We build liquid-cooled electronics chassis with plug-in modules. We need the chassis half of a blind-mate fluid quick disconnect: a self-sealing socket that the module's plug finds and opens unseen as the module slides home.

1. Volume: 5,000 a year. It is a premium product; tightness comes before price.
2. Our plug is fixed. Its tube is 9.2 mm outside, straight for 14 mm, with the tip rounded to 9.0. Inside is a lip of 5.5 mm bore, 3.8 mm long, whose last 1 mm opens at 15 degrees; a 45-degree cone then leads to a 7.8 mm bore. A flat poppet (12 N spring, seal 1.55 mm behind its face) fills the lip and must be pushed back. The tip rests 11.5 mm inside the socket's mouth, give or take 1. The module's own lock holds it there.
3. Our port is fixed: 16.2 mm bore for 10 mm, a 15-degree lead-in, then 15.2 mm bore, with no floor. Around it are four M3 threads on an 18 mm square.
4. The plug may arrive 0.25 mm off axis in any direction.
5. Coolant: water-glycol or deionised water, up to 5.9 l/min. At 1.5 l/min it may not exceed 1.5 m/s.
6. Working pressure 16 bar, burst above 50 bar, tight both mated and parted.
7. Push per coupling: at most 90 N at 3 bar, and 220 N at full pressure, where the module has a lever.
8. At most 0.05 ml lost at each parting.
9. Room: 27 mm square, 16 mm in front of the chassis face and 21 mm behind it. Mass at most 18 g.
10. -40 to +85 C, 72 hours of salt spray, 500 matings.
11. Replaceable from the front with hand tools, loop drained.
12. We have CNC turning, milling, sheet metal, moulding, brazing and assembly, and regular suppliers of castings, forgings, seals, springs, fasteners, plating and anodising.

## Design

**What the port and the plug demand**

The largest load comes from the coolant. With the socket shut, pressure acts on the whole 15.2 mm port bore and tries to throw the socket out at the front. I size for 20 bar, to have something over the 16 asked: 2 N/mm² × 181 mm² = 363 N. The opposite load is the plug's push, which I take as 200 N at that pressure.

Flow sets the inside. 1.5 l/min is 25,000 mm³/s, so 1.5 m/s needs 16.7 mm². I aim at the area of a 5 mm bore, 19.6 mm², all the way through.

**A valve that leaves no cup to spill**

The plug's poppet opens only if something stands still and pushes it back. The simple answer is a spring-loaded poppet in my half too, but then two springs decide which valve opens, and how far. A recessed poppet also leaves a cup: over a 7.8 mm bore, each millimetre of depth holds 48 mm³, which is nearly the whole spill allowance.

So I use a fixed stem with a flat head, and a sliding valve sleeve that fills the gap between head and body. Shut, they make one flat face. The plug's tube pushes the sleeve back while the stem holds the poppet.

The order of sealing matters most. The face sits 1.5 mm behind the mouth, and an O-ring in the mouth is centred 3.15 mm behind it, so this ring passes from sleeve to tube after 1.65 mm of stroke. The poppet's seal lets go at about 2.0 mm. The stem's ring is centred 2.65 mm behind the face, and with the sleeve's lead-in it lets go at about 2.4 mm. At nominal sizes the halves are therefore sealed to each other before either opens. The margin is only 0.35 mm, and the mouth ring can shift by up to 0.3 mm in its groove, so the worst case must be worked out before release. Sleeve and tube have only rounded outer edges, so that the mouth ring stays pressed across their joint.

The plug goes 9 to 11 mm past the face. I give the sleeve 11.5 mm before its skirt meets ribs on the stem. A 2.1 mm rod in the 5.5 mm sleeve bore leaves 20.3 mm², or 19.9 after anodising. Three windows in the stem's base let the coolant out at the tail.

The spring is 1 mm stainless wire, 9.4 mm outside, with 9 active coils. Its rate is 70,000 / (8 × 8.4³ × 9) = 1.64 N/mm. It is 38 mm free and 24.5 mm fitted, which gives 22 N shut and 39 N at 10 mm of stroke. At the stop it is 13 mm long against 11 mm solid. I estimate the seal drag at 15 N, and 20 N if the rings run dry, which leaves as little as 2 N, within a spring's usual load tolerance. Sure closing is therefore not shown, even with a soft mouth ring of 60 Shore. The drag must be measured, and the spring stiffened if need be, within the 8 N left in the push at 3 bar.

**Letting the mouth move without moving the seal**

The obvious float is a flange in oversized holes, with the whole socket sliding sideways. The port seal would then slide too. The tail would need about 0.35 mm of play each way: 0.25 for the plug and 0.1 for location. A 2.4 mm cord squeezed 0.6 mm would be left with 0.25 mm on the slack side, about 10%. I don't trust that at 16 bar.

Instead the body leans about its tail inside a separate mounting sleeve, which carries the flange. The tail is 14.8 mm in the 15.2 mm port, so its ring keeps 17% of squeeze even with the tail against the wall. A land on the body has 0.25 mm to the sleeve's bore after anodising, 16.2 mm ahead of the tail ring. At the mouth, 28.8 mm ahead, that becomes 0.25 × 28.8 / 16.2 = 0.44 mm. A centring O-ring on the body's neck brings it back to the middle. The entry cone opens to 10.7 mm to catch the tube.

A collar on the body, behind the mounting sleeve, passes the 363 N into the flange and its screws, about 91 N each. The other way, a flat retaining ring sits partly in the mounting sleeve and partly in the body. It takes the plug's push and draws the body out with the flange. A threaded nut would do the same, but it needs length and locking. The price of the ring is that it can't be reached again, so a worn centring ring means a new socket.

**Metal, and how it is cut**

The four machined parts weigh about 12 g in aluminium. In stainless they would weigh 12 × 7.9 / 2.7 = 35 g, nearly twice the limit for the whole socket. I choose 6061-T6, hard anodised all over with nothing masked, so that, apart from the small marks left by the anodising rack, no bare aluminium meets coolant or salt. Die casting would need a tool for each part at only 5,000 a year, and the usual high-silicon casting alloys take a poor hard coat. Everything is cut from bar.

- **Body:** turned, with bores that step down from the tail, so seal bore and spring chamber are cut in one chucking. The thinnest wall is 0.7 mm, under the retaining ring's groove. At 50 bar its hoop stress is 5 × 5 / 0.7 = 36 MPa, far below yield.
- **Mounting sleeve:** turned from round bar and then milled square, which leaves the corners as turned. Its grooves lie in the thick flange, because the 16 mm centring groove would cut right through the 16 mm barrel.
- **Valve sleeve:** turned and bored in one chucking, so that its two sealing faces run true.
- **Stem:** its windows are milled while the blank is solid. It is then turned from the base toward the chuck, so the thin rod never carries a milling load.

The spring is coiled to order. I buy four EPDM O-rings, which suit water-glycol, and two flat stainless retaining rings whose groove sizes must be confirmed with the supplier.

**Putting it together**

The mouth ring goes into the body. The valve sleeve follows from the tail, behind a tapered pilot that spreads the ring. Then come the spring and the stem with its ring, held down while the snap ring is seated. The body ring is wound into its groove and squeezed until it can pass the mounting sleeve's bore. The mounting sleeve, with its centring ring in place, slides over the nose until the body ring springs out. The tail ring goes on last. Each socket is cycled with a master plug and leak-tested shut and mated.

**Check against the brief**

- Volume: met; bar work and bought rings suit 5,000 a year. Price: not costed.
- Plug and port: met. The sleeve's 11.5 mm of travel covers 9 to 11 mm, the 16 mm barrel and 14.8 mm tail enter the 16.2 and 15.2 mm bores, the flow area is already full at 9, and the 3.4 mm holes suit the M3 threads.
- Misalignment: to be tested. There is room for it: with the barrel pushed to one side of the port, 0.29 mm remains. Under pressure the collar sits hard on its seat: tilting it takes about 54 × 7.7 / 22.85 = 18 N at the mouth at 3 bar, but nearly 100 N at 16 bar. Whether your plug and guide pins can carry that is for you to confirm; if not, the collar needs a spherical seat.
- Coolant speed: met, 25,000 / 19.9 = 1.26 m/s against 1.5. At 5.9 l/min it would be 4.9 m/s.
- Pressure: the walls meet 50 bar, with 36 MPa against a yield of about 240. The 0.75 mm thick collar then carries 5 × 181 = 905 N; its bending, with the body leaning, has yet to be calculated. Tightness is to be tested, above all at the tail, where the gap behind the ring can reach 0.37 mm. I use 80 Shore there and no back-up ring.
- Push at 3 bar: 40 N spring at full depth + 12 N plug spring + 0.3 × 68 mm² = 72 N, plus some 10 N of drag from the mouth ring, since the stem's ring is free by then. About 82 N against 90; to be tested. At 16 bar, about 170 N against 220; to be tested.
- Spill: the lead-in round the stem's head holds about 4 mm³ of the 50 allowed. Above about 9 bar the stem also creeps forward by its 0.1 mm of play, so the face is no longer quite flush. To be tested.
- Room: met; 24 mm square against 27, 14.4 mm in front against 16 and 19 mm behind against 21, with end play.
- Mass: met, about 15 g against 18.
- Temperature, deionised water, salt spray and 500 matings: to be tested.
- Replacement: met; four screws, then a straight pull on the flange.

design.py (build123d, millimetres) builds the pieces and their assembly, and ends with product, the parts list, where each made piece names the folder of its shop programs. Its other words: bodies: what moves as one, the first standing still; joins: how the copies of a body hold; joints: a tree, each at 0 in the pose drawn; stops: copies that meet at the end of a range; springs: their two ends; order: each copy with the way it comes from, and how far; show: about six seconds of the product at work; stands: false if it is held, hung or bolted down; mounted: what a wall, door or bench holds; part_of: the larger machine; yearly: how many are made in a year; spec: the ratings, loads, sizes and flows of such a product; tools: tool points with their payload.

FILE: design.py
"""Floating blind-mate coolant socket. Each piece lies along its z axis, from its front toward the tail."""
import math

from build123d import *


EDGE = 0.2  # small chamfers
COAT = 0.03  # hard anodising, on every face; half of it grows outward
FIT = 0.06 + 2 * COAT  # play of sliding fits before anodising
FLOAT = 0.25  # of the body in the mounting sleeve, each way from the middle
END_PLAY = 0.15  # each way; lets the body lean
DEPTH, DEPTH_RANGE, OVER_TRAVEL = 10, 1, 0.5  # the plug opens the valve 10 deep, give or take 1, and its lip clears the stem's head
STROKE = DEPTH + DEPTH_RANGE + OVER_TRAVEL

# O-rings: bore, cord
TAIL_RING = 11.3, 2.4  # stretched onto its groove
MOUTH_RING = 9, 1.5
STEM_RING = 2.8, 1.5
CENTRING_RING = 12.5, 1.8
SEAL_GROOVE_W = 2.1  # for the mouth ring and the stem ring

# Flat retaining rings for bores: diameter of the groove, radial wall, thickness
SNAP_RING = 11.6, 0.89, 0.38  # series VHM-11, behind the stem
BODY_RING = 14.72, 1.14, 0.46  # series VHM-14, keeps the body in the mounting sleeve
RING_GAP = 3

PORT_D = 15.2

# Body
LENGTH = 33
NOSE_D, NOSE_L = 13.6, 6.3
NECK_D = 13
LAND_Z = 12.6  # from here the neck is thicker and ends the float
POCKET_D, POCKET_W = 11.4, 0.6  # the body ring sinks into this groove while the mounting sleeve goes on
COLLAR_D, COLLAR_END = 15.8, 23.6
TAIL_D, TAIL_LEAD, TAIL_ANGLE = 14.8, 1.2, 30  # the port holds it within 0.2, so that the tail ring keeps its squeeze
WAIST_D, WAIST_W, FLATS = 14.3, 2.5, 12  # flats for a 12 mm spanner
TAIL_GROOVE_D, TAIL_GROOVE_Z, TAIL_GROOVE_W = 11.6, 26.8, 3.2
SEAL_BORE = 9.3
CONE_L, CONE_ANGLE, FACE_Z = 1.2, 30, 1.5  # the plug is centred before it meets the valve's flat face
MOUTH_GROOVE_D, MOUTH_GROOVE_Z = 11.6, 2.1  # squeezes the mouth ring by 0.3, on the valve sleeve and on the plug
CHAMBER_D, SHOULDER_Z = 10, 4.7  # a shoulder of 45 degrees stops the valve sleeve
SEAT_D, STEP_Z = 11, 30.8  # seat of the stem's base
SNAP_GROOVE_Z, SNAP_GROOVE_W = 31.8, 0.5
CONE_D = SEAL_BORE + 2 * CONE_L * math.tan(math.radians(CONE_ANGLE))
SHOULDER_END = SHOULDER_Z + (CHAMBER_D - SEAL_BORE) / 2
TAIL_END_D = TAIL_D - 2 * TAIL_LEAD * math.tan(math.radians(TAIL_ANGLE))
SNAP_Z = SNAP_GROOVE_Z + SNAP_GROOVE_W - SNAP_RING[2]

# Mounting sleeve
MOUNT_Z, MOUNT_L = 8.5, 14.2
BOSS_D, BOSS_L = 17.7, 1.5
RELIEF_W, RELIEF_DEPTH = 0.5, 0.2  # undercut at the root of the boss
FLANGE, FLANGE_T, CORNER_D = 24, 4.2, 32.4
HOLE_D, HOLE_PITCH = 3.4, 18  # clearance for M3, ISO 273
BARREL_D, BARREL_EDGE = 16, 0.3
CENTRING_GROOVE_D, CENTRING_GROOVE_Z, CENTRING_GROOVE_W = 16, 1.6, 2.4  # has room for its ring while the nose passes through
RING_GROOVE_Z, RING_GROOVE_W = 4.4, 0.8  # for the body ring and the end play
VENT_D = 1
MOUNT_BORE = 14  # passes over the nose
LAND_D = MOUNT_BORE - 2 * (FLOAT + COAT)
POCKET_Z, COLLAR_Z = MOUNT_Z + RING_GROOVE_Z + END_PLAY, MOUNT_Z + MOUNT_L + END_PLAY
RELIEF_D, RELIEF_Z, FLANGE_END = BOSS_D - 2 * RELIEF_DEPTH, BOSS_L - RELIEF_W, BOSS_L + FLANGE_T
VENT_Z = (CENTRING_GROOVE_Z + CENTRING_GROOVE_W + RING_GROOVE_Z) / 2

# Spring: 22 N shut and 39 N mated, against about 15 N of seal drag
WIRE, SPRING_D, COILS, SPRING_FREE = 1, 9.4, 9, 38
SPRING_L = 24.5  # as fitted
SPRING_PLAY = 0.4
GUIDE_D = SPRING_D - 2 * WIRE - SPRING_PLAY  # of the skirt and the ribs inside the spring

# Stem
VALVE_BORE = 5.5
HEAD_L, HEAD_ANGLE, ROD_D = 4, 60, 2.1
STEM_GROOVE_D, STEM_GROOVE_Z = 2.9, 1.6  # this ring is uncovered only after the mouth ring has passed to the plug
RIB_L = 5  # the ribs guide the spring and stop the valve sleeve
BASE_T = 1  # the spring holds the base square against the snap ring
WINDOWS, WINDOW_R, WINDOW_W, WINDOW_ARC = 3, 2.7, 2.8, 32
HEAD_D, BASE_D = VALVE_BORE - FIT, SEAT_D - FIT
ROD_Z = HEAD_L + (HEAD_D - ROD_D) / 2 / math.tan(math.radians(HEAD_ANGLE))
STEM_L = SNAP_Z - FACE_Z
BASE_Z = STEM_L - BASE_T
RIB_Z = BASE_Z - RIB_L

# Valve sleeve
LEAD, LEAD_ANGLE = 1, 15  # the bore's lead-in starts clear of the free stem ring
TIP_D = 9  # the outer edge is only rounded, as is the plug's, so that the mouth ring stays pressed across their joint
LIP_FLATS = 9.5  # let the coolant ahead of the lip escape as the valve shuts
SLEEVE_D, LIP_D = SEAL_BORE - FIT, CHAMBER_D - FIT
LIP_ROOT, LIP_Z = (z - FACE_Z - FIT / 2 for z in (SHOULDER_Z, SHOULDER_END))
LIP_END, VALVE_L = BASE_Z - SPRING_L, RIB_Z - STROKE
TAPER = 2 * LEAD * math.tan(math.radians(LEAD_ANGLE))
TIP_R = (SLEEVE_D - TIP_D) / 2


def turned(*corners, mode=Mode.ADD):
    """Revolves a half section of (diameter, z) corners into the part that is being built."""
    with BuildSketch(Plane.XZ) as section:
        Polygon(*[(d / 2, z) for d, z in corners], align=None)
    revolve(section.sketch.faces(), Axis.Z, mode=mode)


def groove(inner, outer, z, width):
    turned((inner, z), (outer, z), (outer, z + width), (inner, z + width), mode=Mode.SUBTRACT)


def make_body():
    with BuildPart() as body:
        turned((0, 0), (NOSE_D - 2 * EDGE, 0), (NOSE_D, EDGE), (NOSE_D, NOSE_L), (NECK_D, NOSE_L),
               (NECK_D, LAND_Z - EDGE), (LAND_D, LAND_Z), (LAND_D, COLLAR_Z), (COLLAR_D - 2 * EDGE, COLLAR_Z),
               (COLLAR_D, COLLAR_Z + EDGE), (COLLAR_D, COLLAR_END - EDGE), (COLLAR_D - 2 * EDGE, COLLAR_END),
               (TAIL_D, COLLAR_END), (TAIL_D, LENGTH - TAIL_LEAD), (TAIL_END_D, LENGTH), (0, LENGTH))
        # Entry cone, seal bore, spring chamber and seat of the stem
        turned((0, 0), (CONE_D, 0), (SEAL_BORE, CONE_L), (SEAL_BORE, SHOULDER_Z), (CHAMBER_D, SHOULDER_END), (CHAMBER_D, STEP_Z),
               (SEAT_D, STEP_Z), (SEAT_D, LENGTH - EDGE), (SEAT_D + 2 * EDGE, LENGTH), (0, LENGTH), mode=Mode.SUBTRACT)
        groove(0, MOUTH_GROOVE_D, MOUTH_GROOVE_Z, SEAL_GROOVE_W)
        groove(0, SNAP_RING[0], SNAP_GROOVE_Z, SNAP_GROOVE_W)
        groove(POCKET_D, COLLAR_D, POCKET_Z, POCKET_W)
        groove(WAIST_D, COLLAR_D, COLLAR_END, WAIST_W)
        groove(TAIL_GROOVE_D, COLLAR_D, TAIL_GROOVE_Z, TAIL_GROOVE_W)
        with BuildSketch(Plane.XY.offset(COLLAR_END)):
            Circle(COLLAR_D / 2)
            Rectangle(FLANGE, FLATS, mode=Mode.SUBTRACT)
        extrude(amount=WAIST_W, mode=Mode.SUBTRACT)
    return body.part


def make_mounting_sleeve():
    with BuildPart() as mount:
        turned((MOUNT_BORE, EDGE), (MOUNT_BORE + 2 * EDGE, 0), (BOSS_D, 0), (BOSS_D, RELIEF_Z),
               (RELIEF_D, RELIEF_Z + RELIEF_DEPTH), (RELIEF_D, BOSS_L), (CORNER_D, BOSS_L),
               (CORNER_D, FLANGE_END), (BARREL_D, FLANGE_END), (BARREL_D, MOUNT_L - BARREL_EDGE),
               (BARREL_D - 2 * BARREL_EDGE, MOUNT_L), (MOUNT_BORE + 2 * EDGE, MOUNT_L), (MOUNT_BORE, MOUNT_L - EDGE))
        groove(0, CENTRING_GROOVE_D, CENTRING_GROOVE_Z, CENTRING_GROOVE_W)
        groove(0, BODY_RING[0], RING_GROOVE_Z, RING_GROOVE_W)
        with BuildSketch():
            Rectangle(FLANGE, FLANGE)
            with GridLocations(HOLE_PITCH, HOLE_PITCH, 2, 2):
                Circle(HOLE_D / 2, mode=Mode.SUBTRACT)
        extrude(amount=MOUNT_L, mode=Mode.INTERSECT)
        with BuildSketch(Plane.YZ), Locations((0, VENT_Z)):  # vents the room behind the centring ring
            Circle(VENT_D / 2)
        extrude(amount=FLANGE / 2, mode=Mode.SUBTRACT)
    return mount.part


def make_valve_sleeve():
    with BuildPart() as sleeve:
        turned((0, 0), (SLEEVE_D, 0), (SLEEVE_D, LIP_ROOT), (LIP_D, LIP_Z), (LIP_D, LIP_END),
               (GUIDE_D, LIP_END), (GUIDE_D, VALVE_L), (0, VALVE_L))
        fillet(sleeve.edges().sort_by(Axis.Z)[0], TIP_R)
        turned((0, 0), (VALVE_BORE + TAPER, 0), (VALVE_BORE, LEAD), (VALVE_BORE, VALVE_L - LEAD),
               (VALVE_BORE + TAPER, VALVE_L), (0, VALVE_L), mode=Mode.SUBTRACT)
        with BuildSketch():
            Rectangle(CHAMBER_D, LIP_FLATS)
        extrude(amount=VALVE_L, mode=Mode.INTERSECT)
    return sleeve.part


def make_stem():
    with BuildPart() as stem:
        turned((0, 0), (HEAD_D - 2 * EDGE, 0), (HEAD_D, EDGE), (HEAD_D, HEAD_L), (ROD_D, ROD_Z), (ROD_D, RIB_Z),
               (GUIDE_D, RIB_Z), (GUIDE_D, BASE_Z), (BASE_D - 2 * EDGE, BASE_Z), (BASE_D, BASE_Z + EDGE),
               (BASE_D, STEM_L), (0, STEM_L))
        groove(STEM_GROOVE_D, BASE_D, STEM_GROOVE_Z, SEAL_GROOVE_W)
        with BuildSketch(Plane.XY.offset(RIB_Z)), PolarLocations(0, WINDOWS):
            SlotArc(Edge.make_circle(WINDOW_R, start_angle=-WINDOW_ARC / 2, end_angle=WINDOW_ARC / 2), WINDOW_W)
        extrude(amount=RIB_L + BASE_T, mode=Mode.SUBTRACT)
    return stem.part


def make_spring():
    with BuildPart() as spring:
        with BuildSketch():
            Circle(SPRING_D / 2)
            Circle(SPRING_D / 2 - WIRE, mode=Mode.SUBTRACT)
        extrude(amount=SPRING_L)
    return spring.part


def make_o_ring(bore, cord):
    # The cord is round here; in its groove it is squeezed by 14 to 25%
    with BuildPart() as ring:
        Torus((bore + cord) / 2, cord / 2)
    return ring.part


def make_flat_ring(outer, wall, thickness):
    with BuildPart() as ring:
        with BuildSketch():
            Circle(outer / 2)
            Circle(outer / 2 - wall, mode=Mode.SUBTRACT)
            Rectangle(outer, RING_GAP, align=(Align.MAX, Align.CENTER), mode=Mode.SUBTRACT)
        extrude(amount=thickness)
    return ring.part


TAIL_RING_Z = TAIL_GROOVE_Z + TAIL_GROOVE_W - TAIL_RING[1] / 2
DROP, SPAN = (FLANGE - TAIL_GROOVE_D - TAIL_RING[1]) / 2, TAIL_RING_Z - MOUNT_Z - FLANGE_END
TILT = math.degrees(math.atan2(DROP, SPAN) - math.asin(TAIL_RING[1] / 2 / math.hypot(DROP, SPAN)))
POSE = Rot(0, 90 + TILT, 0) * Pos(-FLANGE / 2, 0, -MOUNT_Z - FLANGE_END)


def place(z):
    return POSE * Pos(0, 0, z)


def point(z, r=0):
    return [round(v, 3) for v in (POSE * Pos(r, 0, z)).position]


if __name__ == "__main__":
    assembly = Compound(children=[
        place(MOUNT_Z) * make_mounting_sleeve(),  # Mounting sleeve-1
        place(MOUNT_Z + CENTRING_GROOVE_Z + CENTRING_GROOVE_W / 2) * make_o_ring(*CENTRING_RING),  # Centring O-ring-1
        place(POCKET_Z) * make_flat_ring(*BODY_RING),  # Body ring-1
        place(0) * make_body(),  # Body-1
        place(MOUTH_GROOVE_Z + SEAL_GROOVE_W / 2) * make_o_ring(*MOUTH_RING),  # Mouth O-ring-1
        place(TAIL_RING_Z) * make_o_ring(TAIL_GROOVE_D, TAIL_RING[1]),  # Tail O-ring-1
        place(FACE_Z) * make_valve_sleeve(),  # Valve sleeve-1
        place(FACE_Z + LIP_END) * make_spring(),  # Spring-1
        place(FACE_Z) * make_stem(),  # Stem-1
        place(FACE_Z + STEM_GROOVE_Z + SEAL_GROOVE_W / 2) * make_o_ring(*STEM_RING),  # Stem O-ring-1
        place(SNAP_Z) * make_flat_ring(*SNAP_RING),  # Snap ring-1
    ])

REAR = list(Plane(POSE).z_dir)
FRONT = [-v for v in REAR]
ALUMINIUM = "aluminium 6061-T6"
BAR, LPM = 20, 5.9
MATING = 200
LEAN = round(math.degrees(FLOAT / (TAIL_RING_Z - LAND_Z)), 2)


def o_ring(size, shore=70):
    return {"bought": "ORING {}x{}, {} Shore A".format(*size, shore), "material": "rubber EPDM", "finish": "black rubber"}


def flat_ring(bore, size):
    return {"bought": "flat wire retaining ring VHM-{} for a bore, groove {}, section {} x {}, stainless".format(bore, *size),
            "material": "stainless spring steel 301", "finish": "stainless steel", "flexible": True}


def thrust(d):
    """Newtons that the rated pressure puts on a seal of this diameter."""
    return round(BAR / 10 * math.pi * d**2 / 4)


product = {
    "name": "Blind-mate coolant coupling, floating flanged socket, 5 mm bore",
    "yearly": 5000,
    "part_of": "liquid-cooled chassis",
    "stands": False,  # in service four M3 screws of the host hold the flange
    "mounted": ["Mounting sleeve-1"],
    "pieces": {
        "Mounting sleeve": {"folder": "mounting_sleeve", "material": ALUMINIUM, "finish": "#5f5d4c anodised aluminium"},
        "Body": {"folder": "body", "material": ALUMINIUM, "finish": "#414648 anodised aluminium"},
        "Valve sleeve": {"folder": "valve_sleeve", "material": ALUMINIUM, "finish": "#5f5d4c anodised aluminium"},
        "Stem": {"folder": "stem", "material": ALUMINIUM, "finish": "#414648 anodised aluminium"},
        "Spring": {"folder": "spring", "material": "stainless steel 304", "finish": "stainless steel"},
        "Centring O-ring": o_ring(CENTRING_RING),
        "Mouth O-ring": o_ring(MOUTH_RING, shore=60),  # soft, to keep its drag low
        "Stem O-ring": o_ring(STEM_RING),
        "Tail O-ring": o_ring(TAIL_RING, shore=80),
        "Snap ring": flat_ring(SEAT_D, SNAP_RING),
        "Body ring": flat_ring(MOUNT_BORE, BODY_RING),
    },
    "bodies": {
        "mount": ["Mounting sleeve-1", "Centring O-ring-1", "Body ring-1"],
        "body": ["Body-1", "Mouth O-ring-1", "Tail O-ring-1", "Stem-1", "Stem O-ring-1", "Snap ring-1", "Spring-1"],
        "valve": ["Valve sleeve-1"],
    },
    "joins": [["Snap ring-1", "Body-1", "snap"], ["Body ring-1", "Mounting sleeve-1", "snap"]],
    "joints": [
        # The tail stays in the middle of the host's port and the body leans about it, so that the mouth floats 0.4 every way.
        # The collar takes the thrust of the coolant; the body ring takes the plug's push, and the pull out of the port.
        {"name": "float", "type": "ball", "on": "mount", "moves": "body", "at": point(TAIL_RING_Z), "axis": REAR,
         "range": [-LEAN, LEAN]},
        {"name": "valve", "type": "slide", "on": "body", "moves": "valve", "at": point(SHOULDER_Z),
         "axis": REAR, "range": [0, STROKE]},
    ],
    "stops": [
        {"joint": "float.tilt", "at": -LEAN, "between": ["Body-1", "Mounting sleeve-1"]},  # land on bore, the same all round
        {"joint": "float.tilt", "at": LEAN, "between": ["Body-1", "Mounting sleeve-1"]},
        {"joint": "valve", "at": 0, "between": ["Valve sleeve-1", "Body-1"]},
        {"joint": "valve", "at": STROKE, "between": ["Valve sleeve-1", "Stem-1"]},
    ],
    "springs": [{"copy": "Spring-1", "from": ["valve", point(FACE_Z + LIP_END)], "to": ["body", point(FACE_Z + BASE_Z)]}],
    # The O-rings are folded into their bores or spread over cones. The body ring is wound onto the body and squeezed
    # into its pocket, and springs out when the mounting sleeve is home
    "order": [
        {"put": ["Body-1"]},
        {"put": ["Mouth O-ring-1"], "from": FRONT, "travel": 8},
        {"put": ["Valve sleeve-1"], "from": REAR, "travel": LENGTH},  # behind a tapered pilot that spreads the mouth ring
        {"put": ["Spring-1"], "from": REAR, "travel": LENGTH},
        {"group": "stem", "steps": [{"put": ["Stem-1"]}, {"put": ["Stem O-ring-1"], "from": FRONT, "travel": 6}]},
        {"put": ["@stem"], "from": REAR, "travel": LENGTH},
        {"put": ["Snap ring-1"], "from": REAR, "travel": 4},
        {"put": ["Body ring-1"], "from": FRONT, "travel": 15},
        {"group": "mount", "steps": [{"put": ["Mounting sleeve-1"]}, {"put": ["Centring O-ring-1"], "from": FRONT, "travel": 6}]},
        {"put": ["@mount"], "from": FRONT, "travel": 25},
        {"put": ["Tail O-ring-1"], "from": REAR, "travel": 8},
    ],
    "show": [
        {"move": {"float.tilt": LEAN}, "seconds": 0.5},
        {"move": {"float.tilt": -LEAN}, "seconds": 0.7},
        {"move": {"float.tilt": 0}, "seconds": 0.5},
        {"move": {"valve": DEPTH}, "seconds": 2},
        {"move": {"valve": DEPTH}, "seconds": 0.8},
        {"move": {"valve": 0}, "seconds": 1.5},
    ],
    "spec": {
        "grams": 15,
        "mates": [["Mounting sleeve-1", f"holes {HOLE_PITCH}"]],
        "swap": {"pull": FRONT, "grip": "Mounting sleeve-1", "tools": True},
        "loop": {"of": "PG25", "lpm": LPM, "bar": BAR},
        "flows": [{"of": "water-glycol", "bar": BAR, "in": point(STEP_Z, WINDOW_R), "out": point(FACE_Z - 0.6),
                   "open": {"valve": DEPTH}, "shut": {"valve": 0}, "bore": 5}],  # ring-shaped, with the area of this bore or more
        "loads": [{"in": "Body-1", "bar": BAR}, {"joint": "valve", "newtons": MATING},
                  {"on": "Body-1", "newtons": MATING, "way": REAR, "at": point(0)},
                  {"on": "Body-1", "newtons": thrust(PORT_D), "way": FRONT, "at": point(LENGTH)},
                  {"on": "Stem-1", "newtons": thrust(VALVE_BORE), "way": FRONT, "at": point(FACE_Z + HEAD_L)}],
    },
}
